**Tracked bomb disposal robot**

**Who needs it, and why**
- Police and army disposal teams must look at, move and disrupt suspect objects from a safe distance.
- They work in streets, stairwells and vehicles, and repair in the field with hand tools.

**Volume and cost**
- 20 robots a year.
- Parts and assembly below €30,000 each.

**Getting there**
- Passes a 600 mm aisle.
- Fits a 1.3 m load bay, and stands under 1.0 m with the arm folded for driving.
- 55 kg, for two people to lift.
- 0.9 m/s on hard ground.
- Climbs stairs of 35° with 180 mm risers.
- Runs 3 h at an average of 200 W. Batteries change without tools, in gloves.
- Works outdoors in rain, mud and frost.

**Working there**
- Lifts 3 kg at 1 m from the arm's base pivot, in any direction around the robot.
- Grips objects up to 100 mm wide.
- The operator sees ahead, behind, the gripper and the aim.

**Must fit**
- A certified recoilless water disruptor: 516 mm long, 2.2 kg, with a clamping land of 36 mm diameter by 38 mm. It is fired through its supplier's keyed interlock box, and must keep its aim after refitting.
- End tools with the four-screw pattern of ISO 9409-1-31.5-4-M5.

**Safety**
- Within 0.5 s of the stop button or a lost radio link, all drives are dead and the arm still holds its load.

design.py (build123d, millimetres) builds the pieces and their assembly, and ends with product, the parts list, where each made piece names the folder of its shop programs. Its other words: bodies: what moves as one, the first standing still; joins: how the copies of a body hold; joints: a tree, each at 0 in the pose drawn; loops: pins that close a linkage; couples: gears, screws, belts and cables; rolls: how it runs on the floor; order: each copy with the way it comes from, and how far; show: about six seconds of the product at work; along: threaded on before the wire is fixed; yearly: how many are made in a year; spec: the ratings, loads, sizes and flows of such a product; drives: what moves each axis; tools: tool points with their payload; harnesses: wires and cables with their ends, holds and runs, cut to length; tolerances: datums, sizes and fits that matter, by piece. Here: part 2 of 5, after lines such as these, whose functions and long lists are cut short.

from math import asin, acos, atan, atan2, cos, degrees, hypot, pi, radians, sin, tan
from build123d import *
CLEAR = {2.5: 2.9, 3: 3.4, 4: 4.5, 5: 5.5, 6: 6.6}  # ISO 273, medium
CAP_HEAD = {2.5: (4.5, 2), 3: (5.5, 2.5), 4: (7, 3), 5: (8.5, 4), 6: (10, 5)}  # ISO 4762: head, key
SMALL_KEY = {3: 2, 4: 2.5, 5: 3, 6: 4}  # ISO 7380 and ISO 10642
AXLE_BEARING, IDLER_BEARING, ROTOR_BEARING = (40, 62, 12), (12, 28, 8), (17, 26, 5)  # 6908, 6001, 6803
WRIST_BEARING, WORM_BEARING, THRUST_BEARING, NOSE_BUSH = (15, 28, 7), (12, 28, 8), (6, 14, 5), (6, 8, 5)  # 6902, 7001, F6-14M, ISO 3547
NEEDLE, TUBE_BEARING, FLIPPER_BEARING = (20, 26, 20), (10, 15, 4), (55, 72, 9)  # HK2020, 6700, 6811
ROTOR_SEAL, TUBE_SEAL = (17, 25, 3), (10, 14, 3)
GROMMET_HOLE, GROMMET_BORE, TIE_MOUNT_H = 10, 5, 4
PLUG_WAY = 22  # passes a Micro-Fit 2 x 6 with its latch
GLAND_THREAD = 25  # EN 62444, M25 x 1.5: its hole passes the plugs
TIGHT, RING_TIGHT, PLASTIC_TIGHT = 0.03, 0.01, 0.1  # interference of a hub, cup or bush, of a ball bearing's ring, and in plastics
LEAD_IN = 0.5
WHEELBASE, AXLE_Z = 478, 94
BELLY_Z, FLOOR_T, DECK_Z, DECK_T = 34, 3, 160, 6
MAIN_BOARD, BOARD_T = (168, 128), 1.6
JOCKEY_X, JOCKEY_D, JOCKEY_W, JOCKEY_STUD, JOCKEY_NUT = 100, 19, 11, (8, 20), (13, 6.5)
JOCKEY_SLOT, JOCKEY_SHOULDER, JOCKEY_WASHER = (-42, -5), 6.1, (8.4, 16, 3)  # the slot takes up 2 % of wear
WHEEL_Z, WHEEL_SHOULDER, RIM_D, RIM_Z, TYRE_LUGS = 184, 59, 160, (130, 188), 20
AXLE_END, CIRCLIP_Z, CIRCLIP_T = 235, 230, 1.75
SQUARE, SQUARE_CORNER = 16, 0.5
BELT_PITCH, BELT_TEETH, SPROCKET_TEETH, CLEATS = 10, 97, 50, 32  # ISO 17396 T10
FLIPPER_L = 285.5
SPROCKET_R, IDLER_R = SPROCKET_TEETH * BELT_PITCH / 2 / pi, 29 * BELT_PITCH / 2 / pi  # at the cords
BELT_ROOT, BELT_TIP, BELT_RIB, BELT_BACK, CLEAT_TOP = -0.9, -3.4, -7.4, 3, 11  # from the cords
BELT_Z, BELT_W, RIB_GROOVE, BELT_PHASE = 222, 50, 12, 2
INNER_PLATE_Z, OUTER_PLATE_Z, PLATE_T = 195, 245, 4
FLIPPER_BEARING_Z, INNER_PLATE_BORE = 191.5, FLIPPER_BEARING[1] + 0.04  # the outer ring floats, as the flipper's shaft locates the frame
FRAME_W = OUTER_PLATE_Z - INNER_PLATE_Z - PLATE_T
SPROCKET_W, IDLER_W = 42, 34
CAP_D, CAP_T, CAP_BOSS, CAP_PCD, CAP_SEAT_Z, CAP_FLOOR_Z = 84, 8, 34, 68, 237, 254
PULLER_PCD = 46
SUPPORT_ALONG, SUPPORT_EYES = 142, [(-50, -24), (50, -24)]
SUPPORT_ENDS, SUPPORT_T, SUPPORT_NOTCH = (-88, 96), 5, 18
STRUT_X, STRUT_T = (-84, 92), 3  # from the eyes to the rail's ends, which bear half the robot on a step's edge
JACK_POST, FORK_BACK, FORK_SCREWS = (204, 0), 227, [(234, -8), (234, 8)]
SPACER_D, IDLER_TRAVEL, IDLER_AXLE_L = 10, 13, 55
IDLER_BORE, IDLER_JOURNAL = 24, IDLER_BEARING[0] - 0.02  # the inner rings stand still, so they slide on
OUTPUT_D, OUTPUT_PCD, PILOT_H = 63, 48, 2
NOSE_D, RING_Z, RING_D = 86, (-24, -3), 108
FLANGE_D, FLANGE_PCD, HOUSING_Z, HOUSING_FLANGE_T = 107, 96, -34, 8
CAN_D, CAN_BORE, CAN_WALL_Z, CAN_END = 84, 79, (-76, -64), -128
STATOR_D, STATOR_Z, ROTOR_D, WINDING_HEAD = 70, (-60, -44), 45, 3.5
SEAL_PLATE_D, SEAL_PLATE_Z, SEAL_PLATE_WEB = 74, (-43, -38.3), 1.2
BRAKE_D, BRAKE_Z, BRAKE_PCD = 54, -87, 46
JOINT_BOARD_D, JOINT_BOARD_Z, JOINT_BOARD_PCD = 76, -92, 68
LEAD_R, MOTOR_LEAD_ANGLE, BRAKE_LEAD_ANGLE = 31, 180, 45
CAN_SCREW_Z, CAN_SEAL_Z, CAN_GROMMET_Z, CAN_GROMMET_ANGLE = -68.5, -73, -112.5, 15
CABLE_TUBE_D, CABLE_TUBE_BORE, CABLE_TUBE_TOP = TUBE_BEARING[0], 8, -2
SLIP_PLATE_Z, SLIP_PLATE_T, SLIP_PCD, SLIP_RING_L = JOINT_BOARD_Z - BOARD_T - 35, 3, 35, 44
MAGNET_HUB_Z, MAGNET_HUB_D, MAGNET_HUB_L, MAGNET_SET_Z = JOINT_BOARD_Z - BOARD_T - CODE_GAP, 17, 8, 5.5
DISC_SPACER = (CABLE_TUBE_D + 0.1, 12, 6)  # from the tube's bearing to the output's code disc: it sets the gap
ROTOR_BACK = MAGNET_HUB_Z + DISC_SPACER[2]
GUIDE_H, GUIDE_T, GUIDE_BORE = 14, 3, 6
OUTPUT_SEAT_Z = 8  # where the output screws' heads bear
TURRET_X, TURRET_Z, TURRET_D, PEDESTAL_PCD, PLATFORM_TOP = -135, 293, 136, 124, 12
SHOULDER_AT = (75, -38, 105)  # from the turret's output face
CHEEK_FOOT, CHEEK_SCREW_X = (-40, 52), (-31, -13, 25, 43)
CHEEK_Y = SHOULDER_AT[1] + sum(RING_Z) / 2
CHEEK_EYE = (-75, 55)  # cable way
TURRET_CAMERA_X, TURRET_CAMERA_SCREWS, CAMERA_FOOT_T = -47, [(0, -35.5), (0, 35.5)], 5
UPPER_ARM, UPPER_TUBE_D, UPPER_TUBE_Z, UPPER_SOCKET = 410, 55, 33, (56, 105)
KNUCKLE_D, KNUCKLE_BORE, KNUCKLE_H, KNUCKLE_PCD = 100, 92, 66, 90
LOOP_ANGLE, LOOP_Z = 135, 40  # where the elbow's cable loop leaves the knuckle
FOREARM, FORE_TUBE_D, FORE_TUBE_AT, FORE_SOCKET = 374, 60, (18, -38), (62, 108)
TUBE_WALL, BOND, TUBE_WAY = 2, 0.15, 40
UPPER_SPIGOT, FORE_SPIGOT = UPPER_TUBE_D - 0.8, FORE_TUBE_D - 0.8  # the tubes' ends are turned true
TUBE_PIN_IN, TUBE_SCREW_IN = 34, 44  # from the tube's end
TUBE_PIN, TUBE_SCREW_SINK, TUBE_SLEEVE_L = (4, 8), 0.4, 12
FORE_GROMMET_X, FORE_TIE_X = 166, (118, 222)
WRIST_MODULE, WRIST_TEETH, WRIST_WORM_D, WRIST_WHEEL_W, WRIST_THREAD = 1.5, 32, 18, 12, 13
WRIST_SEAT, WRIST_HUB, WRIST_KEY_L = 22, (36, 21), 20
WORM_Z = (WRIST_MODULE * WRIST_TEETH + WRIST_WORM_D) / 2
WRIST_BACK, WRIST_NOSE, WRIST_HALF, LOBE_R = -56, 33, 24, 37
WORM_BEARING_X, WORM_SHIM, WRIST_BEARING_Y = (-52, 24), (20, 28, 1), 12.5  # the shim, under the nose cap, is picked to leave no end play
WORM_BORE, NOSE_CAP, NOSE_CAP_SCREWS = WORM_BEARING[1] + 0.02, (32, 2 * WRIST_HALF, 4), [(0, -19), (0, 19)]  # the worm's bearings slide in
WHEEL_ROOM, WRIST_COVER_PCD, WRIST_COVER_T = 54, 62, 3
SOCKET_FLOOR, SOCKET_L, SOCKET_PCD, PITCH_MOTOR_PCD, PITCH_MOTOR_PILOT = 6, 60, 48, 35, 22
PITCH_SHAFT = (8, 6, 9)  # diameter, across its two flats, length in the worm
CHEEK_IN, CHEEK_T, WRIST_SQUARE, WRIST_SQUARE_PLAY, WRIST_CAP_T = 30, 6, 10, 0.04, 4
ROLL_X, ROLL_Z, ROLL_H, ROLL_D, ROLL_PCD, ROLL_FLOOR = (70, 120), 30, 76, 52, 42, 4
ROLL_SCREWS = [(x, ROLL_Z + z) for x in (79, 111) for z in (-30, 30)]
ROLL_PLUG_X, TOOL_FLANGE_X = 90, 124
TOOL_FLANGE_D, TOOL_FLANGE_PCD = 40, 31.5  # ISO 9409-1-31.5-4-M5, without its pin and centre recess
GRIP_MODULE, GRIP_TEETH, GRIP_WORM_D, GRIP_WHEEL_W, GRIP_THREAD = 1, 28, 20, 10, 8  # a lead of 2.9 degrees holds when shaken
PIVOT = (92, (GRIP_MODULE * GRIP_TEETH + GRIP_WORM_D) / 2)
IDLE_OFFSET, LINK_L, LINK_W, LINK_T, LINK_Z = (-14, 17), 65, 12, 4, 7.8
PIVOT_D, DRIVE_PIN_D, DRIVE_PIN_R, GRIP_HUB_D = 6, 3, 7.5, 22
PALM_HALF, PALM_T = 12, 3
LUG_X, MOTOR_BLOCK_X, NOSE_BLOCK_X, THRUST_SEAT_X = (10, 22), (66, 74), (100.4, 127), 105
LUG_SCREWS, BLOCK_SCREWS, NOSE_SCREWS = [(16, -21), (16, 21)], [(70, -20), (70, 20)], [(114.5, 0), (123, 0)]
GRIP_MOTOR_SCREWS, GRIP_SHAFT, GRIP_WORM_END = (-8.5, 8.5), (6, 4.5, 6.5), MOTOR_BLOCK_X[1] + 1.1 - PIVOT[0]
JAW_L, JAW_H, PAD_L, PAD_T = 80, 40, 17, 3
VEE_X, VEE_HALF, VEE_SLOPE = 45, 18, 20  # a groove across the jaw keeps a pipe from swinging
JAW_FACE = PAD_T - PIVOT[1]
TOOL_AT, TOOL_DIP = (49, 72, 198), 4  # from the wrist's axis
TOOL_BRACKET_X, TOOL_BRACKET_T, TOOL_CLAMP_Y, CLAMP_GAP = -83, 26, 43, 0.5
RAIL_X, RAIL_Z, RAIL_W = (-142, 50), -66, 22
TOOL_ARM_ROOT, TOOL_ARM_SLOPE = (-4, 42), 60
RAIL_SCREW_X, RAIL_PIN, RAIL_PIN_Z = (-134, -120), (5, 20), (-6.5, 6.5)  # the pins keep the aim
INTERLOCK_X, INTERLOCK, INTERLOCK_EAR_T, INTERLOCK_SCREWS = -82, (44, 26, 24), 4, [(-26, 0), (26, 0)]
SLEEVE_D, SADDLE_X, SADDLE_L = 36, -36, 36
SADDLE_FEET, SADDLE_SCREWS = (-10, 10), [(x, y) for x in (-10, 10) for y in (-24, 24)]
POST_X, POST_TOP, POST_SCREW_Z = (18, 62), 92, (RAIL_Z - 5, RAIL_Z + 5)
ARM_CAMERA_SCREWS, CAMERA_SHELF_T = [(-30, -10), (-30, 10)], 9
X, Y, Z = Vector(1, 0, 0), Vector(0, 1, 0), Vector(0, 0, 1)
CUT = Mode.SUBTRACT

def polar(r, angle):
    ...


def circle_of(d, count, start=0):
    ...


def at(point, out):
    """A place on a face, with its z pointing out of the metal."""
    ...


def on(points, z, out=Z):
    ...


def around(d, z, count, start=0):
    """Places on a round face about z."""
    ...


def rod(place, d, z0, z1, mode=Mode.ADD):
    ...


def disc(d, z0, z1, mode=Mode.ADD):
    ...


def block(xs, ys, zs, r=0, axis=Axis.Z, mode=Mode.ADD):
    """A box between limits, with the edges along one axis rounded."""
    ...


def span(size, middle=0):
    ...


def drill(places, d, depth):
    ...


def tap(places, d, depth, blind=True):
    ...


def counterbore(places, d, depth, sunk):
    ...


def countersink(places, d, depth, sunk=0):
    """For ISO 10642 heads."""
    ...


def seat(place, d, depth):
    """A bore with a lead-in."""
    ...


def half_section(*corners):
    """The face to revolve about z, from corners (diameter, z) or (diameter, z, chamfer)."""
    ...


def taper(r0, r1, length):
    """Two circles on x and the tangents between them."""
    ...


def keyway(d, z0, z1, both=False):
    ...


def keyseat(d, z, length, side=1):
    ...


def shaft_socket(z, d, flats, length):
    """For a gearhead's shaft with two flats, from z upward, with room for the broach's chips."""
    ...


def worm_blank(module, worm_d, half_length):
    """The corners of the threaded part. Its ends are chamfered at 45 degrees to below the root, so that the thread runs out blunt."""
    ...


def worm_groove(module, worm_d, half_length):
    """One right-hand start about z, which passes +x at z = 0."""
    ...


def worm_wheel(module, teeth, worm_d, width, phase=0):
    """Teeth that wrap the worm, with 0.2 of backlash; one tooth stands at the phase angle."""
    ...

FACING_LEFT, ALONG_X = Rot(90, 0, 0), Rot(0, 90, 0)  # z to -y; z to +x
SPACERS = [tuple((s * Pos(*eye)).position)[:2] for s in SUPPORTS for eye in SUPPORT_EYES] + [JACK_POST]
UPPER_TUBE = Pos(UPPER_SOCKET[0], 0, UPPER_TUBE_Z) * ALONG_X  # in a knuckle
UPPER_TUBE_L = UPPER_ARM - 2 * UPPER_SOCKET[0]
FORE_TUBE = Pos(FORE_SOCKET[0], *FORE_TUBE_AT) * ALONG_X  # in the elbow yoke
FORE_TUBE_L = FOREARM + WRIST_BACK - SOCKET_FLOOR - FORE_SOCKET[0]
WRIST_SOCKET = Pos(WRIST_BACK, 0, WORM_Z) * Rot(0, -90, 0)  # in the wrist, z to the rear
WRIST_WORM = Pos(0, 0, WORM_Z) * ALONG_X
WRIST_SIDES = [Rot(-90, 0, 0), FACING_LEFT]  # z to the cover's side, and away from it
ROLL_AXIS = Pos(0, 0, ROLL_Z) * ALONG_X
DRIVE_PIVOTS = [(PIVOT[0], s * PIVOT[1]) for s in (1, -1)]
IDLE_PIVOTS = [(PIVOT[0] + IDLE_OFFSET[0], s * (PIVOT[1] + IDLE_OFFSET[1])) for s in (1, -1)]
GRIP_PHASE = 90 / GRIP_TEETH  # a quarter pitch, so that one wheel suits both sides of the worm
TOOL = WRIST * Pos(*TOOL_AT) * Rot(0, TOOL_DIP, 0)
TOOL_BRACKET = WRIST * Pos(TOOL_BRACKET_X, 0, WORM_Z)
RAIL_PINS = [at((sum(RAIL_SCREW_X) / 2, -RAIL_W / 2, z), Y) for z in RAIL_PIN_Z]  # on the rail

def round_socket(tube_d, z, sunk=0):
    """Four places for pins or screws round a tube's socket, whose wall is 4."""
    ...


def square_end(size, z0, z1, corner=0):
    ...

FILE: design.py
def make_tyre():
    with BuildPart() as part:
        with BuildSketch():
            Circle(RIM_D / 2 + 4)
            with PolarLocations(AXLE_Z, TYRE_LUGS):
                Polygon((-11, -6), (0, -3.5), (0, 3.5), (-11, 6), align=None)
            Circle(RIM_D / 2, mode=CUT)
        extrude(amount=RIM_Z[1] - RIM_Z[0])
    return part.part


def make_track_sprocket():
    """z = 0 is the belt's middle."""
    bore, d, groove_d = AXLE_BEARING[0], 2 * (SPROCKET_R + BELT_ROOT), 2 * (SPROCKET_R + BELT_RIB) - 1
    side, hub_end = SPROCKET_W / 2, CIRCLIP_Z - BELT_Z
    with BuildPart() as part:
        revolve(half_section(
            (bore, -side, LEAD_IN), (d, -side), (d, -RIB_GROOVE / 2), (groove_d, -RIB_GROOVE / 2), (groove_d, RIB_GROOVE / 2), (d, RIB_GROOVE / 2), (d, side),
            (134, side), (134, 7 - side), (66, 7 - side), (66, hub_end), (bore, hub_end)))
        with BuildSketch(mode=Mode.PRIVATE) as gap:  # T10
            Polygon((-3, -2), (1, -3.8), (1, 3.8), (-3, 2), align=None)
            fillet(gap.vertices().group_by(Axis.X)[0], 1.6)
        with BuildSketch():
            with PolarLocations(d / 2, SPROCKET_TEETH):
                add(gap.sketch)
        extrude(amount=side, both=True, mode=CUT)
        keyway(bore, -side, hub_end, both=True)
    return part.part


def flipper_plate(bore):
    """Waisted between its two ends, so that dirt falls out of the track."""
    with BuildPart() as part:
        with BuildSketch():
            add(taper(63, 29, FLIPPER_L))
            Circle(73)
            with Locations((FLIPPER_L, 0)):
                Circle(38)
                SlotCenterToCenter(IDLER_TRAVEL, IDLER_BEARING[0] + 0.3, mode=CUT)  # carries the idler's axle
            Circle(bore / 2, mode=CUT)
            with Locations(*FORK_SCREWS):
                SlotCenterToCenter(IDLER_TRAVEL, CLEAR[5], mode=CUT)
        extrude(amount=PLATE_T)
        drill(on(SPACERS, PLATE_T), CLEAR[5], PLATE_T)
    return part.part


def make_inner_plate():
    with BuildPart() as part:
        add(flipper_plate(INNER_PLATE_BORE))
        block(span(9, JACK_POST[0] + SPACER_D), span(28), (0, PLATE_T), 2, mode=CUT)  # for a spanner on the tension bolt
    return part.part


def make_outer_plate():
    with BuildPart() as part:
        add(flipper_plate(CAP_BOSS + 0.2))
        drill(on(circle_of(CAP_PCD, 6), PLATE_T), CLEAR[5], PLATE_T)
    return part.part


def make_hub_cap():
    back = OUTER_PLATE_Z + PLATE_T
    face = back + CAP_T
    with BuildPart() as part:
        revolve(half_section((0, CAP_SEAT_Z), (CAP_BOSS, CAP_SEAT_Z, LEAD_IN), (CAP_BOSS, back), (CAP_D, back), (CAP_D, face, 2), (24, face, LEAD_IN), (24, CAP_FLOOR_Z), (0, CAP_FLOOR_Z)))
        block(span(SQUARE), span(SQUARE), (CAP_SEAT_Z, face), mode=CUT)
        block(*2 * [span(SQUARE + 2 * SQUARE_CORNER)], (CAP_SEAT_Z, CAP_SEAT_Z + SQUARE_CORNER), 1.65, mode=CUT)  # clears the shaft's fillets
        tap(on(circle_of(CAP_PCD, 6), face), 5, CAP_T, blind=False)
        tap(on(circle_of(PULLER_PCD, 2, 90), face), 5, CAP_T, blind=False)  # for a puller
    return part.part


def make_flipper_spacer():
    with BuildPart() as part:
        revolve(half_section((0, 0), (SPACER_D, 0, LEAD_IN), (SPACER_D, FRAME_W, LEAD_IN), (0, FRAME_W)))
        tap([at((0, 0, 0), -Z), at((0, 0, FRAME_W), Z)], 5, 11)
    return part.part


def make_belt_support():
    """The belt's teeth slide on y = 0."""
    width = FRAME_W - 0.6
    with BuildPart() as part:
        with BuildSketch():
            with Locations((sum(SUPPORT_ENDS) / 2, -SUPPORT_T / 2)):
                SlotOverall(SUPPORT_ENDS[1] - SUPPORT_ENDS[0], SUPPORT_T)
            for eye, x in zip(SUPPORT_EYES, STRUT_X):
                SlotArc(Edge.make_line(eye, (x, -SUPPORT_T / 2)), STRUT_T)
            with Locations((0, SUPPORT_EYES[0][1])):
                Rectangle(2 * SUPPORT_EYES[1][0], 3)
            with Locations(*[(x, -13) for x in (SUPPORT_EYES[0][0], 0, SUPPORT_EYES[1][0])]):
                Rectangle(4, 22)
            with Locations(*SUPPORT_EYES):
                Circle(8)
                Circle(SPACER_D / 2 + 0.2, mode=CUT)
        extrude(amount=width / 2, both=True)
        block(SUPPORT_ENDS, (-SUPPORT_T, 0), span(RIB_GROOVE), mode=CUT)
        for x in SUPPORT_ENDS:  # the struts end blunt under the belt's rib
            block(span(2 * SUPPORT_NOTCH, x), (SUPPORT_EYES[0][1], 0), span(RIB_GROOVE), mode=CUT)
    return part.part


def make_idler_fork():
    """Slides between the plates to tension the belt; z = 0 is the belt's middle"""
    back = FORK_BACK - FLIPPER_L
    with BuildPart() as part:
        block((back, 13), span(26), span(FRAME_W))
        fillet(part.edges().filter_by(Axis.Z).group_by(Axis.X)[-1], 10)
        block((back + 13, 30), span(26), span(IDLER_W + 2), 3.5, Axis.Y, CUT)
        drill(on([(0, 0)], FRAME_W / 2), IDLER_BEARING[0], FRAME_W)
        for s in (-1, 1):
            tap(on([(x - FLIPPER_L, y) for x, y in FORK_SCREWS], s * FRAME_W / 2, Z * s), 5, 11)
        tap([at((back, 0, 0), -X)], 6, 13, blind=False)
    return part.part


def make_idler():
    outer, width = IDLER_BEARING[1] - PLASTIC_TIGHT, IDLER_BEARING[2]
    d, groove_d, side = 2 * (IDLER_R + BELT_TIP), 2 * (IDLER_R + BELT_RIB) - 1, IDLER_W / 2
    with BuildPart() as part:
        revolve(half_section(
            (outer, -side, LEAD_IN), (d, -side, 1), (d, -RIB_GROOVE / 2), (groove_d, -RIB_GROOVE / 2), (groove_d, RIB_GROOVE / 2), (d, RIB_GROOVE / 2), (d, side, 1),
            (outer, side, LEAD_IN), (outer, side - width), (IDLER_BORE, side - width), (IDLER_BORE, width - side), (outer, width - side)))
    return part.part


def make_idler_axle():
    """It slides through both bearings; only its outer end is tight, in the fork's outer leg"""
    end, leg, land = IDLER_AXLE_L / 2, IDLER_W / 2 + 1, IDLER_BEARING[0] + TIGHT
    with BuildPart() as part:
        revolve(half_section((0, -end), (IDLER_JOURNAL, -end, 1.2), (IDLER_JOURNAL, leg - LEAD_IN), (land, leg), (land, end, 1.2), (0, end)))
    return part.part


def make_idler_sleeve():
    """Between the inner rings: it leads the press's force past the balls. Its collar keeps it in line until the axle is in"""
    bore, d, collar, side = IDLER_BEARING[0] + 0.2, 16, IDLER_BORE - 0.8, IDLER_W / 2 - IDLER_BEARING[2]
    with BuildPart() as part:
        revolve(half_section((bore, -side, 0.3), (d, -side), (d, 2 - side), (collar, 2 - side, LEAD_IN), (collar, side - 2, LEAD_IN), (d, side - 2), (d, side), (bore, side, 0.3)))
    return part.part


# ================================================================ the joint of turret, shoulder and elbow
def make_motor_housing():
    outer, width = ROTOR_BEARING[1] - RING_TIGHT, ROTOR_BEARING[2]
    back, wall = CAN_WALL_Z
    flange, spigot = HOUSING_Z - HOUSING_FLANGE_T, CAN_BORE - 0.1
    groove = span(2, CAN_SEAL_Z)
    with BuildPart() as part:
        revolve(half_section(
            (outer, back, 0.3), (spigot, back, LEAD_IN), (spigot, groove[0]), (76.6, groove[0]), (76.6, groove[1]), (spigot, groove[1]), (spigot, wall), (CAN_D, wall),
            (CAN_D, flange), (FLANGE_D, flange, LEAD_IN), (FLANGE_D, HOUSING_Z, LEAD_IN), (76, HOUSING_Z, LEAD_IN), (76, HOUSING_Z - 4.5),
            (SEAL_PLATE_D, HOUSING_Z - 4.5, 0.3), (SEAL_PLATE_D, SEAL_PLATE_Z[0]), (STATOR_D, SEAL_PLATE_Z[0], LEAD_IN),
            (STATOR_D, STATOR_Z[0]), (68.5, STATOR_Z[0]), (68.5, wall), (outer, wall, 0.3), (outer, wall - width), (23, wall - width), (23, back + width), (outer, back + width)))
        drill(on(circle_of(FLANGE_PCD, 8, 22.5), HOUSING_Z), CLEAR[5], HOUSING_FLANGE_T)
        tap(on(circle_of(BRAKE_PCD, 3, 60) + circle_of(JOINT_BOARD_PCD, 3), back, -Z), 3, 7)
        tap(around(spigot, CAN_SCREW_Z, 3, 90), 3, 7)
        drill(on([polar(LEAD_R, MOTOR_LEAD_ANGLE)], back, -Z), 5.5, wall - back)
    return part.part


def make_seal_plate():
    """The wall between the greased gear and the dry motor; its hub holds the rotor's lip seal"""
    (back, front), (_, seal, width), d = SEAL_PLATE_Z, ROTOR_SEAL, SEAL_PLATE_D + TIGHT
    with BuildPart() as part:
        revolve(half_section((19, back), (d, back, LEAD_IN), (d, front), (seal, front, 0.3), (seal, front - width - 0.3), (19, front - width - 0.3)))
        with BuildSketch(Plane.XY.offset(back)):  # room for the winding heads
            Circle(34.5)
            Circle(16, mode=CUT)
        extrude(amount=front - back - SEAL_PLATE_WEB, mode=CUT)
    return part.part


def make_rotor_shaft():
    """Hollow, for the cable tube, which it seals at the gear's end and carries at the other"""
    journal, d, (_, seal, seal_w), ring = ROTOR_BEARING[0] + RING_TIGHT, ROTOR_BEARING[0] + TIGHT, TUBE_SEAL, TUBE_BEARING[1] - RING_TIGHT
    shoulder, back, front = CAN_WALL_Z[1], ROTOR_BACK, RING_Z[0]
    with BuildPart() as part:
        revolve(half_section(
            (12, back + TUBE_BEARING[2] + 0.5), (13.6, back + TUBE_BEARING[2] + 0.5), (13.6, back + TUBE_BEARING[2]), (ring, back + TUBE_BEARING[2]), (ring, back, 0.2), (journal, back, 0.3),
            (journal, shoulder), (19.5, shoulder), (19.5, STATOR_Z[0]), (d, STATOR_Z[0]), (d, front, LEAD_IN), (seal, front, 0.3), (seal, front - seal_w - 0.3), (12, front - seal_w - 0.3)))
    return part.part


def make_cable_tube(end=round(MAGNET_HUB_Z) - MAGNET_HUB_L - 1):
    """Turns with the output: it keeps the wires off the rotor, and carries the output's code disc just behind its bearing.
    It is bonded up to a shoulder in the output while that bearing centres it"""
    d = CABLE_TUBE_D - 0.01
    with BuildPart() as part:
        revolve(half_section((CABLE_TUBE_BORE, end), (d, end, LEAD_IN), (d, CABLE_TUBE_TOP, LEAD_IN), (CABLE_TUBE_BORE, CABLE_TUBE_TOP)))
    return part.part


def make_turret_cable_tube():
    return make_cable_tube(SLIP_PLATE_Z + 2)


def make_motor_cap():
    with BuildPart() as part:
        revolve(half_section((0, CAN_END), (CAN_D, CAN_END, 2), (CAN_D, CAN_WALL_Z[1], 0.3), (CAN_BORE, CAN_WALL_Z[1], 0.8), (CAN_BORE, CAN_END + 2), (0, CAN_END + 2)))
        countersink(around(CAN_D, CAN_SCREW_Z, 3, 90), 3, 4)
        drill(around(CAN_D, CAN_GROMMET_Z, 1, CAN_GROMMET_ANGLE), PLUG_WAY, 5)
    return part.part


def make_joint_board():
    """Its underside faces the brake"""
    with BuildPart() as part:
        with BuildSketch():
            Circle(JOINT_BOARD_D / 2)
            Circle(DISC_SPACER[1] / 2 + 1, mode=CUT)
            for angle in (MOTOR_LEAD_ANGLE, -BRAKE_LEAD_ANGLE):  # notches for the leads
                with Locations(polar(LEAD_R + 5, angle)):
                    SlotOverall(18, 8, rotation=angle, mode=CUT)
        extrude(amount=BOARD_T)
        drill(on(circle_of(JOINT_BOARD_PCD, 3), BOARD_T), 3.2, BOARD_T)
    return part.part


def make_cable_guide():
    """Stands on the joint board. The wires are tied to its tab, off the turning tube's end, so that no twist reaches their plug"""
    posts = circle_of(JOINT_BOARD_PCD, 3)
    with BuildPart() as part:
        with BuildSketch(Plane.XY.offset(GUIDE_H - GUIDE_T)):
            Circle(8)
            with PolarLocations(JOINT_BOARD_PCD / 4, 3):
                Rectangle(JOINT_BOARD_PCD / 2, 5)
            Circle(GUIDE_BORE / 2, mode=CUT)
        extrude(amount=GUIDE_T)
        fillet(part.edges().filter_by(GeomType.CIRCLE).group_by(SortBy.RADIUS)[0], 1)
        block(span(4), (GUIDE_BORE / 2 + 0.2, 6), (GUIDE_H - 1.5, GUIDE_H + 4))
        block(span(4), (GUIDE_BORE / 2 + 0.2, 7.5), (GUIDE_H + 4, GUIDE_H + 5.5))
        for place in on(posts, 0):
            rod(place, 6.5, 0, GUIDE_H)
        drill(on(posts, GUIDE_H), CLEAR[3], GUIDE_H)
    return part.part


def make_slip_ring_plate():
    with BuildPart() as part:
        with BuildSketch():
            Circle(23)
            with PolarLocations(JOINT_BOARD_PCD / 4, 3):
                SlotCenterToCenter(JOINT_BOARD_PCD / 2, 11)
            Circle(9, mode=CUT)
        extrude(amount=SLIP_PLATE_T)
        drill(on(circle_of(JOINT_BOARD_PCD, 3), SLIP_PLATE_T), CLEAR[3], SLIP_PLATE_T)
        tap(on(circle_of(SLIP_PCD, 3), SLIP_PLATE_T), 3, SLIP_PLATE_T, blind=False)
    return part.part


# ================================================================ turret and arm
def reducer_seat():
    seat(at((0, 0, RING_Z[0]), -Z), NOSE_D, RING_Z[1] - RING_Z[0])
    tap(on(circle_of(FLANGE_PCD, 8, 22.5), RING_Z[1]), 5, RING_Z[1] - RING_Z[0], blind=False)


def make_pedestal():
    """z = 0 is the turret's output face."""
    foot, mouth, room = DECK_Z - TURRET_Z, 114, TURRET_D - 6
    with BuildPart() as part:
        revolve(half_section(
            (mouth, foot, LEAD_IN), (TURRET_D, foot, LEAD_IN), (TURRET_D, -17), (RING_D, RING_Z[1]), (NOSE_D, RING_Z[1]), (NOSE_D, RING_Z[0]),
            (room, RING_Z[0]), (room, foot + 14), (mouth, foot + 14)))
        reducer_seat()
        tap(on(circle_of(PEDESTAL_PCD, 8, 22.5), foot, -Z), 5, 11)
    return part.part


def make_platform():
    thickness = PLATFORM_TOP + PILOT_H
    with BuildPart() as part:
        with BuildSketch(Plane.XY.offset(-PILOT_H)) as plan:
            Circle(TURRET_D / 2)
            with Locations((sum(CHEEK_FOOT) / 2, -TURRET_D / 4 - 1)):
                Rectangle(CHEEK_FOOT[1] - CHEEK_FOOT[0] + 6, TURRET_D / 2)
            fillet([v for v in plan.vertices() if v.Y < -1], 9)
        extrude(amount=thickness)
        seat(at((0, 0, -PILOT_H), -Z), OUTPUT_D, PILOT_H)
        counterbore(on(circle_of(OUTPUT_PCD, 6, 30), PLATFORM_TOP), 6, thickness, PLATFORM_TOP - OUTPUT_SEAT_Z)
        counterbore(on([(x, CHEEK_Y) for x in CHEEK_SCREW_X], -PILOT_H, -Z), 6, thickness, 6.5)
        tap(on([(TURRET_CAMERA_X + x, y) for x, y in TURRET_CAMERA_SCREWS], PLATFORM_TOP), 4, 9)
        tap(on([(0, 0)], PLATFORM_TOP), GLAND_THREAD, PLATFORM_TOP, blind=False)
    return part.part


def make_shoulder_cheek():
    """In the shoulder joint's frame: y points down to the platform."""
    foot = SHOULDER_AT[2] - PLATFORM_TOP
    front, rear = (x - SHOULDER_AT[0] for x in CHEEK_FOOT)
    with BuildPart() as part:
        with BuildSketch(Plane.XY.offset(RING_Z[0])) as side:
            Circle(RING_D / 2)
            Polygon((front, foot), (front, foot - 48), polar(RING_D / 2, -137), (rear, 0), (rear, foot), align=None)
            fillet([v for v in side.vertices() if 1 < v.Y < foot - 1], 14)
            with Locations(CHEEK_EYE):
                Circle(PLUG_WAY / 2, mode=CUT)
        extrude(amount=RING_Z[1] - RING_Z[0])
        reducer_seat()
        tap([at((x - SHOULDER_AT[0], foot, sum(RING_Z) / 2), Y) for x in CHEEK_SCREW_X], 6, 15)
    return part.part


def make_shoulder_knuckle():
    """A cup on the reducer's output, with a socket for the upper arm's tube."""
    with BuildPart() as part:
        with BuildSketch(Plane.XY.offset(-PILOT_H)) as plan:
            Circle(KNUCKLE_D / 2)
            Rectangle(UPPER_SOCKET[0] - 3, UPPER_TUBE_D + 11, align=(Align.MIN, Align.CENTER))
            fillet([v for v in plan.vertices() if 1 < v.X < KNUCKLE_D / 2], 12)
        extrude(amount=KNUCKLE_H + PILOT_H)
        rod(UPPER_TUBE, UPPER_TUBE_D + 8, -3, UPPER_SOCKET[1] - UPPER_SOCKET[0])
        with BuildSketch(Plane.XY.offset(OUTPUT_SEAT_Z)) as room:
            Circle(KNUCKLE_BORE / 2)
            with Locations(*circle_of(KNUCKLE_PCD, 4, 0)):
                Circle(4.5, mode=CUT)
            fillet([v for v in room.vertices() if abs(hypot(v.X, v.Y) - KNUCKLE_BORE / 2) < 0.01], 8.5)
        extrude(amount=KNUCKLE_H, mode=CUT)
        mouth = at((UPPER_SOCKET[1], 0, UPPER_TUBE_Z), X)
        seat(mouth, UPPER_SPIGOT + BOND, UPPER_SOCKET[1] - UPPER_SOCKET[0])
        drill([mouth], TUBE_WAY, UPPER_SOCKET[1] - 38)  # the wires drop through
        seat(at((0, 0, -PILOT_H), -Z), OUTPUT_D, PILOT_H)
        drill(on(circle_of(OUTPUT_PCD, 6, 30), OUTPUT_SEAT_Z), CLEAR[6], OUTPUT_SEAT_Z)
        drill(on([(0, 0)], OUTPUT_SEAT_Z), 24, OUTPUT_SEAT_Z)
        tap(on(circle_of(KNUCKLE_PCD, 4), KNUCKLE_H), 3, 8)
        drill([UPPER_TUBE * p for p in round_socket(UPPER_TUBE_D, TUBE_PIN_IN)], TUBE_PIN[0], 5)
    return part.part


def make_elbow_knuckle():
    with BuildPart() as part:
        add(make_shoulder_knuckle())
        drill(around(KNUCKLE_D, LOOP_Z, 1, LOOP_ANGLE), PLUG_WAY, 6)
    return part.part


def make_shoulder_cover():
    """The dome gives the wires room to twist."""
    with BuildPart() as part:
        revolve(half_section((75, 0, LEAD_IN), (KNUCKLE_D, 0, LEAD_IN), (KNUCKLE_D, 4, 1), (80, 4), (80, 32, 5), (0, 32), (0, 29.5), (75, 29.5, 3.5)))
        drill(on(circle_of(KNUCKLE_PCD, 4), 4), CLEAR[3], 4)
    return part.part


def make_elbow_cover():
    with BuildPart() as part:
        revolve(half_section((PLUG_WAY, 4), (64, 4), (64, 0, LEAD_IN), (KNUCKLE_D, 0, LEAD_IN), (KNUCKLE_D, 4, 1), (78, 4), (70, 8), (PLUG_WAY, 8)))
        with BuildSketch(Plane.XY.offset(6.5)) as pockets:  # between six ribs
            Circle(31)
            Circle(15, mode=CUT)
            with PolarLocations(0, 3, 30):
                Rectangle(70, 4, mode=CUT)
            fillet(pockets.vertices(), 3.5)
        extrude(amount=2, mode=CUT)
        drill(on(circle_of(KNUCKLE_PCD, 4), 4), CLEAR[3], 4)
    return part.part


def arm_tube(d, spigot, length, sockets, rows):
    """Turned for 1 more than its sockets are deep."""
    bore, near, far = d - 2 * TUBE_WALL, sockets[0] + 1, length - sockets[1] - 1
    revolve(half_section((bore, 0), (spigot, 0, LEAD_IN), (spigot, near), (d, near + 1), (d, far - 1), (spigot, far), (spigot, length, LEAD_IN), (bore, length)))
    drill([p for z in rows for p in round_socket(d, z, 4)], TUBE_PIN[0], TUBE_WALL + 1)


def make_upper_arm_tube():
    with BuildPart() as part:
        arm_tube(UPPER_TUBE_D, UPPER_SPIGOT, UPPER_TUBE_L, 2 * [UPPER_SOCKET[1] - UPPER_SOCKET[0]], (TUBE_PIN_IN, UPPER_TUBE_L - TUBE_PIN_IN))
    return part.part


def make_forearm_tube():
    with BuildPart() as part:
        arm_tube(FORE_TUBE_D, FORE_SPIGOT, FORE_TUBE_L, (FORE_SOCKET[1] - FORE_SOCKET[0], SOCKET_L - SOCKET_FLOOR), [TUBE_PIN_IN])
        drill(round_socket(FORE_TUBE_D, FORE_TUBE_L - TUBE_SCREW_IN, 4), CLEAR[4], TUBE_WALL + 1)
        drill(around(FORE_TUBE_D, FORE_GROMMET_X - FORE_SOCKET[0], 1), GROMMET_HOLE, 4)
    return part.part


def make_tube_sleeve():
    """Bonded in the forearm's tube: it has the threads for the wrist, which comes off whole"""
    d, side = FORE_TUBE_D - 2 * TUBE_WALL - 2 * BOND, TUBE_SLEEVE_L / 2
    with BuildPart() as part:
        revolve(half_section((43, -side, LEAD_IN), (d, -side, LEAD_IN), (d, side, LEAD_IN), (43, side, LEAD_IN)))
        tap(around(d, 0, 4, 45), 4, 7, blind=False)
    return part.part


def make_elbow_yoke():
    """A ring round the reducer's nose, and the forearm's socket beside the motor."""
    (y, z), wide = FORE_TUBE_AT, FORE_TUBE_D + 8
    back = FLANGE_D / 2 + 2.5
    with BuildPart() as part:
        with BuildSketch(Plane.XY.offset(RING_Z[0])):
            Circle(RING_D / 2)
            Polygon((0, RING_D / 2), (0, 0), polar(RING_D / 2, -48), (FORE_SOCKET[0], 2 * y - RING_D / 2), (FORE_SOCKET[0], RING_D / 2), align=None)
        extrude(amount=RING_Z[1] - RING_Z[0])
        block((back, FORE_SOCKET[0]), (2 * y - RING_D / 2, RING_D / 2), (2 * z - RING_Z[1], RING_Z[0]))
        fillet(part.edges().filter_by(Axis.X).group_by(Axis.Z)[0], 30)
        rod(FORE_TUBE, wide, 0, FORE_SOCKET[1] - FORE_SOCKET[0] - 7)
        rod(FORE_TUBE, wide - 4, 0, FORE_SOCKET[1] - FORE_SOCKET[0])
        seat(at((FORE_SOCKET[1], y, z), X), FORE_SPIGOT + BOND, FORE_SOCKET[1] - FORE_SOCKET[0])
        drill([FORE_TUBE * p for p in round_socket(FORE_TUBE_D, TUBE_PIN_IN)], TUBE_PIN[0], 5)
        reducer_seat()
    return part.part


# ================================================================ wrist
def make_wrist_socket():
    """Joins tube and wrist housing, carries the pitch motor and holds the worm's rear bearing."""
    d, spigot, reach = FORE_TUBE_D + 8, WORM_BEARING[1] - 0.04, WRIST_BACK - WORM_BEARING_X[0]
    with BuildPart() as part:
        revolve(half_section(
            (PITCH_MOTOR_PILOT, reach), (spigot, reach, LEAD_IN), (spigot, 0), (d, 0, 2), (d, SOCKET_L, 1), (FORE_SPIGOT + BOND, SOCKET_L, LEAD_IN),
            (FORE_SPIGOT + BOND, SOCKET_FLOOR), (PITCH_MOTOR_PILOT, SOCKET_FLOOR, LEAD_IN)))
        drill(on(circle_of(SOCKET_PCD, 4, 45), SOCKET_FLOOR), CLEAR[4], SOCKET_FLOOR)
        counterbore(on(circle_of(PITCH_MOTOR_PCD, 4), 0, -Z), 3, SOCKET_FLOOR, 3.2)
        countersink(round_socket(FORE_TUBE_D, SOCKET_FLOOR + TUBE_SCREW_IN), 4, 5, TUBE_SCREW_SINK)
    return part.part


def make_wrist_housing():
    outer, width = WRIST_BEARING[1] - RING_TIGHT, WRIST_BEARING[2]
    top, cover_face, rear_face = WORM_Z + 32, at((0, WRIST_HALF, 0), Y), at((WRIST_BACK, 0, WORM_Z), -X)
    with BuildPart() as part:
        with BuildSketch(Plane.XZ):
            Circle(LOBE_R)
            Polygon((WRIST_BACK, top), (WRIST_BACK, 1), polar(LOBE_R, -132), (WRIST_NOSE, 0), (WRIST_NOSE, WORM_Z + 17), (-12, top), align=None)
            with Locations((WRIST_NOSE + 8.5, WORM_Z - NOSE_CAP[0] / 2 - 0.5)):  # the cutter runs out below the nose cap
                Circle(8.5, mode=CUT)
        extrude(amount=WRIST_HALF, both=True)
        seat(cover_face, WHEEL_ROOM, WRIST_HALF + WRIST_BEARING_Y)
        seat(at((0, -WRIST_BEARING_Y, 0), Y), outer, width)
        drill([cover_face], 21, 2 * WRIST_HALF)  # for the lip seal
        tap([WRIST_SIDES[0] * p for p in on(circle_of(WRIST_COVER_PCD, 4, 45), WRIST_HALF)], 3, 7)
        seat(rear_face, WORM_BORE, WRIST_NOSE - WRIST_BACK)
        tap([WRIST_WORM * p for p in on(NOSE_CAP_SCREWS, WRIST_NOSE)], 4, 9)
        tap([WRIST_SOCKET * p for p in on(circle_of(SOCKET_PCD, 4, 45), 0)], 4, 12)
    return part.part

def make_nose_cap():
    """Closes the worm's bore, and takes its thrust"""
    height, width, thickness = NOSE_CAP
    with BuildPart() as part:
        block(span(height), span(width), (0, thickness), 3)
        drill(on(NOSE_CAP_SCREWS, thickness), CLEAR[4], thickness)
    return part.part


def make_wrist_cover():
    outer, width = WRIST_BEARING[1] - RING_TIGHT, WRIST_BEARING[2]
    spigot, face = WHEEL_ROOM - 0.04, WRIST_HALF + WRIST_COVER_T
    with BuildPart() as part:
        revolve(half_section(
            (outer, WRIST_BEARING_Y, LEAD_IN), (spigot, WRIST_BEARING_Y, 3), (spigot, WRIST_HALF), (72, WRIST_HALF), (72, face, LEAD_IN),
            (21, face, LEAD_IN), (21, WRIST_BEARING_Y + width), (outer, WRIST_BEARING_Y + width)))
        countersink(on(circle_of(WRIST_COVER_PCD, 4, 45), face), 3, WRIST_COVER_T)
    return part.part


def make_wrist_shaft():
    """The wheel is keyed, and pressed up to the collar"""
    d, end, wheel, hub, ring = WRIST_BEARING[0], CHEEK_IN + CHEEK_T - 0.3, WRIST_SEAT + TIGHT, WRIST_HUB[1] / 2, WRIST_BEARING_Y
    with BuildPart() as part:
        revolve(half_section(
            (0, -end), (d, -end, LEAD_IN), (d, -ring), (18, -ring), (18, 0.5 - ring), (24.5, 0.5 - ring), (24.5, -hub), (wheel, -hub), (wheel, ring - 0.5, LEAD_IN),
            (18, ring - 0.5), (18, ring), (d, ring), (d, end, LEAD_IN), (0, end)))
        square_end(WRIST_SQUARE - WRIST_SQUARE_PLAY, CHEEK_IN, end)
        square_end(WRIST_SQUARE - WRIST_SQUARE_PLAY, -end, -CHEEK_IN)
        keyseat(WRIST_SEAT, 0, WRIST_KEY_L)
        tap([at((0, 0, s * end), Z * s) for s in (-1, 1)], 5, 10)
    return part.part


def make_wrist_worm():
    """The rear bearing is pressed on at the bench; the front one slides on from the housing's nose"""
    journal, nose, width = WORM_BEARING[0] + RING_TIGHT, WORM_BEARING[0] - 0.01, WORM_BEARING[2]
    (rear, front), neck = WORM_BEARING_X, 14
    with BuildPart() as part:
        revolve(half_section(
            (0, rear - 2), (journal, rear - 2, LEAD_IN), (journal, rear + width), (neck, rear + width), *worm_blank(WRIST_MODULE, WRIST_WORM_D, WRIST_THREAD),
            (neck, front), (nose, front), (nose, front + width, LEAD_IN), (0, front + width)))
        worm_groove(WRIST_MODULE, WRIST_WORM_D, WRIST_THREAD)
        shaft_socket(rear - 2, *PITCH_SHAFT)
    return part.part


def make_wrist_worm_wheel():
    with BuildPart() as part:
        add(worm_wheel(WRIST_MODULE, WRIST_TEETH, WRIST_WORM_D, WRIST_WHEEL_W))
        disc(WRIST_HUB[0], *span(WRIST_HUB[1]))
        seat(at((0, 0, -WRIST_HUB[1] / 2), -Z), WRIST_SEAT, WRIST_HUB[1])
        keyway(WRIST_SEAT, *span(WRIST_HUB[1]))
    return part.part


def make_wrist_cheek():
    low, high = span(ROLL_H, ROLL_Z)
    with BuildPart() as part:
        with BuildSketch() as side:
            Circle(LOBE_R)
            Polygon(polar(LOBE_R, 125), (0, low), (ROLL_X[1], low), (ROLL_X[1], high), (ROLL_X[0] - 2, high), (ROLL_X[0] - 16, high - 14), (13, high - 14), align=None)
            fillet([v for v in side.vertices() if v.X > 1], 6)
            Rectangle(WRIST_SQUARE, WRIST_SQUARE, mode=CUT)
            with Locations((ROLL_PLUG_X, ROLL_Z)):
                Circle(9, mode=CUT)
        extrude(amount=CHEEK_T)
        drill(on(ROLL_SCREWS, CHEEK_T), CLEAR[4], CHEEK_T)
    return part.part


def make_wrist_cap():
    with BuildPart() as part:
        revolve(half_section((CLEAR[5], 0), (36, 0), (36, WRIST_CAP_T, 1), (CLEAR[5], WRIST_CAP_T)))
    return part.part


def make_roll_housing():
    with BuildPart() as part:
        block(ROLL_X, span(2 * CHEEK_IN), span(ROLL_H, ROLL_Z), 2, Axis.X)
        seat(at((ROLL_X[1], 0, ROLL_Z), X), ROLL_D + 0.2, ROLL_X[1] - ROLL_X[0] - ROLL_FLOOR)
        countersink([ROLL_AXIS * p for p in on(circle_of(ROLL_PCD, 4, 45), ROLL_X[0], -Z)], 4, ROLL_FLOOR)
        for s in (-1, 1):
            tap([at((x, s * CHEEK_IN, z), Y * s) for x, z in ROLL_SCREWS], 4, 10)
        drill([at((ROLL_PLUG_X, -CHEEK_IN, ROLL_Z), -Y)], 18, 8)  # for the actuator's plug
    return part.part


# ================================================================ gripper
def make_gripper_flange():
    with BuildPart() as part:
        rod(ALONG_X, 56, -PILOT_H, LUG_X[0])
        for _, y in LUG_SCREWS:
            block(LUG_X, span(8, y), span(2 * PALM_HALF))
        seat(at((-PILOT_H, 0, 0), -X), TOOL_FLANGE_D, PILOT_H)
        counterbore([ALONG_X * p for p in on(circle_of(TOOL_FLANGE_PCD, 4, 45), LUG_X[0])], 5, LUG_X[0], 5.5)
        drill([at((LUG_X[0], 0, 0), X)], 14, LUG_X[0])
        tap(on(LUG_SCREWS, PALM_HALF), 4, 2 * PALM_HALF, blind=False)
    return part.part


def make_palm_plate():
    half = [(LUG_X[0], 26), (50, 26), (72, 48), (85, 48), (100, 28), (NOSE_BLOCK_X[1] + 1, 7)]
    with BuildPart() as part:
        with BuildSketch() as plan:
            Polygon(*[(x, -y) for x, y in half], *half[::-1], align=None)
            fillet(plan.vertices(), 3)
            with Locations((42, 0)):
                RectangleRounded(34, 26, 6, mode=CUT)
        extrude(amount=PALM_T)
        drill(on(LUG_SCREWS + BLOCK_SCREWS + NOSE_SCREWS, PALM_T), CLEAR[4], PALM_T)
        drill(on(DRIVE_PIVOTS + IDLE_PIVOTS, PALM_T), PIVOT_D, PALM_T)
    return part.part


def make_grip_motor_block():
    with BuildPart() as part:
        block(MOTOR_BLOCK_X, span(50), span(2 * PALM_HALF))
        seat(at((MOTOR_BLOCK_X[0], 0, 0), -X), 10, 8)
        counterbore([at((MOTOR_BLOCK_X[1], y, 0), X) for y in GRIP_MOTOR_SCREWS], 2.5, 8, 4)
        tap(on(BLOCK_SCREWS, PALM_HALF), 4, 2 * PALM_HALF, blind=False)
    return part.part


def make_nose_block():
    """Takes the worm's thrust. The race lies in a well of grease, which the worm's end closes"""
    with BuildPart() as part:
        block(NOSE_BLOCK_X, span(18), span(2 * PALM_HALF))
        rod(ALONG_X, THRUST_BEARING[1] + 0.5, NOSE_BLOCK_X[0], THRUST_SEAT_X, CUT)
        seat(at((THRUST_SEAT_X, 0, 0), -X), NOSE_BUSH[1], NOSE_BUSH[2] + 0.5)
        tap(on(NOSE_SCREWS, PALM_HALF), 4, 2 * PALM_HALF, blind=False)
    return part.part


def make_grip_worm():
    journal, hub = NOSE_BUSH[0] - 0.02, 14
    rear, front = GRIP_WORM_END, THRUST_SEAT_X + NOSE_BUSH[2] - PIVOT[0]
    with BuildPart() as part:
        revolve(half_section(
            (0, rear), (hub, rear, LEAD_IN), (hub, -GRIP_THREAD), *worm_blank(GRIP_MODULE, GRIP_WORM_D, GRIP_THREAD), (journal, GRIP_THREAD), (journal, front, 0.3), (0, front)))
        worm_groove(GRIP_MODULE, GRIP_WORM_D, GRIP_THREAD)
        shaft_socket(rear, *GRIP_SHAFT)
    return part.part


def make_grip_worm_wheel():
    with BuildPart() as part:
        add(worm_wheel(GRIP_MODULE, GRIP_TEETH, GRIP_WORM_D, GRIP_WHEEL_W, GRIP_PHASE))
        disc(GRIP_HUB_D, -LINK_Z, LINK_Z)
        drill(on([(0, 0)], LINK_Z), PIVOT_D + 0.03, 2 * LINK_Z)
        drill(on([(DRIVE_PIN_R, 0)], LINK_Z), DRIVE_PIN_D, 2 * LINK_Z)
    return part.part


def make_idle_link():
    with BuildPart() as part:
        with BuildSketch():
            with Locations((LINK_L / 2, 0)):
                SlotCenterToCenter(LINK_L, LINK_W)
        extrude(amount=LINK_T)
        drill(on([(0, 0)], LINK_T), PIVOT_D + 0.03, LINK_T)
        drill(on([(LINK_L, 0)], LINK_T), PIVOT_D, LINK_T)
    return part.part


def make_drive_link():
    with BuildPart() as part:
        add(make_idle_link())
        drill(on([(DRIVE_PIN_R, 0)], LINK_T), DRIVE_PIN_D, LINK_T)
    return part.part


def make_jaw():
    """The origin is the drive link's pin. The pads meet when the links point straight ahead."""
    ex, ey = IDLE_OFFSET
    root, floor, web = VEE_X - VEE_HALF, JAW_FACE + VEE_HALF * tan(radians(VEE_SLOPE)), LINK_Z - 0.2
    face = [(root, JAW_FACE), (VEE_X, floor), (VEE_X + VEE_HALF, JAW_FACE), (JAW_L, JAW_FACE)]
    with BuildPart() as part:
        with BuildSketch() as plan:
            Polygon((ex - 8, ey - 1), (-4, -8), *face, (JAW_L, JAW_FACE + 6), (14, 6), (ex - 1, ey + 9), align=None)
            fillet([v for v in plan.vertices() if v.X < root - 1 or abs(v.X - VEE_X) < 1], 5.5)
        extrude(amount=JAW_H / 2, both=True)
        with BuildSketch(Plane.XY.offset(web), Plane.XY.offset(-JAW_H / 2)) as behind:
            Polygon((ex - 10, JAW_FACE - 1), (root, JAW_FACE - 1), *[(x, y + 4) for x, y in face], (JAW_L, ey + 10), (ex - 10, ey + 10), align=None)
            fillet([v for v in behind.vertices() if root + 1 < v.X < JAW_L - 1], 5.5)
        extrude(amount=JAW_H / 2 - web, mode=CUT)
        drill(on([(0, 0), IDLE_OFFSET], LINK_Z), PIVOT_D + 0.03, 2 * LINK_Z)
    return part.part


def make_jaw_pad():
    with BuildPart() as part:
        block(span(PAD_L), span(JAW_H), (0, PAD_T), 2)
    return part.part


# ================================================================ tool mount
def make_tool_bracket():
    """The upper half of a split clamp on the wrist socket, with an arm up to the rail."""
    bore, face = FORE_TUBE_D + 8, TOOL_AT[1] - RAIL_W / 2
    holes = [TOOL_BRACKET.inverse() * TOOL * at((x, -RAIL_W / 2, RAIL_Z), Y) for x in RAIL_SCREW_X]
    ear, top = TOOL_CLAMP_Y + 6, round(holes[0].position.Z) + 12
    back = TOOL_ARM_ROOT[0] + (top - TOOL_ARM_ROOT[1]) / tan(radians(TOOL_ARM_SLOPE))
    with BuildPart() as part:
        with BuildSketch(Plane.YZ) as front:
            Polygon((-ear, CLAMP_GAP), (ear, CLAMP_GAP), (ear, 50), (face, top - 28), (face, top), (back, top), TOOL_ARM_ROOT, (-26, 36), (-ear, 16), align=None)
            fillet([v for v in front.vertices() if v.Y > 1 and v.X < face - 1], 9)
            with Locations((30, 59)):
                SlotOverall(52, 18, rotation=68, mode=CUT)
            Circle(bore / 2, mode=CUT)
        extrude(amount=TOOL_BRACKET_T / 2, both=True)
        tap(on([(0, s * TOOL_CLAMP_Y) for s in (-1, 1)], CLAMP_GAP, -Z), 6, 13)
        tap(holes, 5, 11)
        drill([TOOL_BRACKET.inverse() * TOOL * Pos(0, 0, RAIL_Z) * pin for pin in RAIL_PINS], RAIL_PIN[0] - 0.01, face)
    return part.part


def make_bracket_cap():
    ear = TOOL_CLAMP_Y + 6
    with BuildPart() as part:
        with BuildSketch(Plane.YZ) as front:
            Polygon((-ear, CLAMP_GAP), (ear, CLAMP_GAP), (ear, 14), (20, 39), (-20, 39), (-ear, 14), align=None)
            fillet(front.vertices().group_by(Axis.Y)[-1], 20)
            Circle(FORE_TUBE_D / 2 + 4, mode=CUT)
        extrude(amount=TOOL_BRACKET_T / 2, both=True)
        for s in (-1, 1):
            block(span(TOOL_BRACKET_T), (s * (TOOL_CLAMP_Y - 6), s * ear), (CLAMP_GAP + 9, 40), mode=CUT)
        drill(on([(0, s * TOOL_CLAMP_Y) for s in (-1, 1)], CLAMP_GAP + 9), CLEAR[6], 9)
    return part.part


def make_tool_rail():
    """z = 0 is its middle."""
    with BuildPart() as part:
        block(RAIL_X, span(RAIL_W), span(RAIL_W))
        for k in range(5):
            block(span(6.5, RAIL_X[0] + 34 + 12 * k), span(RAIL_W), (RAIL_W / 2 - 3, RAIL_W / 2), mode=CUT)
        counterbore([at((x, RAIL_W / 2, 0), Y) for x in RAIL_SCREW_X], 5, RAIL_W, 6)
        counterbore(on([(SADDLE_X + x, 0) for x in SADDLE_FEET], -RAIL_W / 2, -Z), 5, RAIL_W, 6)
        tap([at((RAIL_X[1], 0, z - RAIL_Z), X) for z in POST_SCREW_Z] + on([(INTERLOCK_X + x, y) for x, y in INTERLOCK_SCREWS], -RAIL_W / 2, -Z), 4, 11)
        drill([pin * Pos(0, 0, RAIL_W) for pin in RAIL_PINS], RAIL_PIN[0] + 0.02, RAIL_W)
    return part.part


def make_saddle():
    foot, ear = RAIL_Z + RAIL_W / 2, SADDLE_SCREWS[-1][1] + 5.5
    with BuildPart() as part:
        with BuildSketch(Plane.YZ) as front:
            half = [(RAIL_W / 2, foot), (RAIL_W / 2, -28), (ear, -15), (ear, -CLAMP_GAP)]
            Polygon(*half, *[(-y, z) for y, z in half[::-1]], align=None)
            fillet([v for v in front.vertices() if foot + 1 < v.Y < -1], 8)
            Circle(SLEEVE_D / 2, mode=CUT)
        extrude(amount=SADDLE_L / 2, both=True)
        tap(on(SADDLE_SCREWS, -CLAMP_GAP), 4, 9)
        tap(on([(x, 0) for x in SADDLE_FEET], foot, -Z), 5, 11)
    return part.part


def make_saddle_cap():
    ear, top = SADDLE_SCREWS[-1][1] + 5.5, SLEEVE_D / 2 + 4
    with BuildPart() as part:
        with BuildSketch(Plane.YZ) as front:
            half = [(ear, CLAMP_GAP), (ear, 15), (ear - 13, 15), (8, top)]
            Polygon(*half, *[(-y, z) for y, z in half[::-1]], align=None)
            fillet([v for v in front.vertices() if abs(v.X) < ear - 1], 7.5)
            Circle(SLEEVE_D / 2, mode=CUT)
        extrude(amount=SADDLE_L / 2, both=True)
        counterbore(on(SADDLE_SCREWS, 15), 4, 15, 6.5)
    return part.part


def make_camera_post():
    """Rises from the rail's end, and passes the barrel on the right."""
    length, middle = POST_X[1] - POST_X[0], sum(POST_X) / 2
    with BuildPart() as part:
        block(POST_X, (-30, 18), (-104, 64), 6)
        block(span(length - 10, middle), (-20, 18), (64, POST_TOP), 6)
        block((middle - 37, middle), (-20, 18), (POST_TOP - CAMERA_SHELF_T, POST_TOP), 6)
        block(span(2 * length, middle), (-16, 40), (-20, 36), 6, Axis.X, CUT)
        block((POST_X[0] + 8, POST_X[1] - 3), (-27, 15), (-104, -26), 4, mode=CUT)  # hollow
        block((POST_X[0] + 2, POST_X[1] - 2), span(RAIL_W + 9), span(RAIL_W + 9, RAIL_Z))
        block((POST_X[0], RAIL_X[1]), span(RAIL_W + 0.4), span(RAIL_W + 0.4, RAIL_Z), mode=CUT)  # the rail's end takes knocks off the screws
        counterbore([at((POST_X[1], 0, z), X) for z in POST_SCREW_Z], 4, POST_X[1] - RAIL_X[1], 4)
        drill(on([(middle + x, y) for x, y in ARM_CAMERA_SCREWS], POST_TOP), CLEAR[4], CAMERA_SHELF_T)
    return part.part


# ================================================================ standard parts
def hexagon(across, z0, z1, mode=Mode.ADD):
    extrude(Face(Wire.make_polygon([(x, y, z0) for x, y in circle_of(across / cos(pi / 6), 6)])), amount=z1 - z0, dir=Z, mode=mode)


def make_cap_screw(d, length):
    head, key = CAP_HEAD[d]
    with BuildPart() as part:
        revolve(half_section((0, -length), (d, -length), (d, 0), (head, 0), (head, d, 0.08 * d), (0, d)))
        hexagon(key, 0.45 * d, d, CUT)
    return part.part


def make_button_screw(d, length):
    with BuildPart() as part:
        revolve(half_section((0, -length), (d, -length), (d, 0), (1.9 * d, 0), (1.9 * d, 0.15 * d), (d, 0.55 * d), (0, 0.55 * d)))
        hexagon(SMALL_KEY[d], 0.15 * d, d, CUT)
    return part.part


def make_countersunk_screw(d, length):
    with BuildPart() as part:
        revolve(half_section((0, -length), (d, -length), (d, -0.62 * d), (2.24 * d, 0), (0, 0)))
        hexagon(SMALL_KEY[d], -0.4 * d, 0, CUT)
    return part.part


def make_set_screw(d, length):
    with BuildPart() as part:
        disc(d, -length, 0)
        hexagon(d / 2, -0.45 * d, 0, CUT)
    return part.part


def make_hexagon_bolt():
    with BuildPart() as part:
        disc(6, -25, 0)
        hexagon(10, 0, 4)
    return part.part


def make_hand_screw():
    """DIN 464, without its knurl"""
    with BuildPart() as part:
        revolve(half_section((0, -16), (5, -16), (5, 0), (10, 0), (10, 7.5), (20, 7.5, LEAD_IN), (20, 11.5, LEAD_IN), (0, 11.5)))
    return part.part


def make_jockey_roller():
    """A cam follower; its ring turns on needles"""
    with BuildPart() as part:
        disc(JOCKEY_D, *span(JOCKEY_W))
        disc(15, 0, JOCKEY_SHOULDER)
        disc(JOCKEY_STUD[0], 0, JOCKEY_SHOULDER + JOCKEY_STUD[1])
        for face in (-JOCKEY_W / 2, JOCKEY_SHOULDER + JOCKEY_STUD[1]):
            hexagon(4, *span(8, face), CUT)
    return part.part


def make_jockey_nut():
    across, height = JOCKEY_NUT
    with BuildPart() as part:
        block(span(across), span(across), (0, height), 1)
        disc(JOCKEY_STUD[0], 0, height, CUT)
    return part.part


def make_ring(bore, outside, width):
    """Washers, shims, bushes and code discs; also the outline of lip seals, needle cups and thrust races"""
    with BuildPart() as part:
        disc(outside, 0, width)
        disc(bore, 0, width, CUT)
    return part.part


def make_inner_ring(bore, outside, width):
    return make_ring(bore, bore + 0.32 * (outside - bore), width)


def make_outer_ring(bore, outside, width):
    """With the balls and the seals, which lie below the rings' faces."""
    lip, land = bore + 0.32 * (outside - bore) + 0.06, bore + 0.68 * (outside - bore)
    with BuildPart() as part:
        revolve(half_section((lip, 0.3), (land, 0.3), (land, 0), (outside, 0), (outside, width), (land, width), (land, width - 0.3), (lip, width - 0.3)))
    return part.part


def make_dowel(d, length):
    """ISO 2338, m6: tight in a reamed hole."""
    with BuildPart() as part:
        revolve(half_section((0, 0), (d + 0.01, 0, 0.1 * d), (d + 0.01, length, 0.1 * d), (0, length)))
    return part.part


def make_key(width, height, length):
    with BuildPart() as part:
        with BuildSketch():
            SlotOverall(length, width)
        extrude(amount=height)
    return part.part
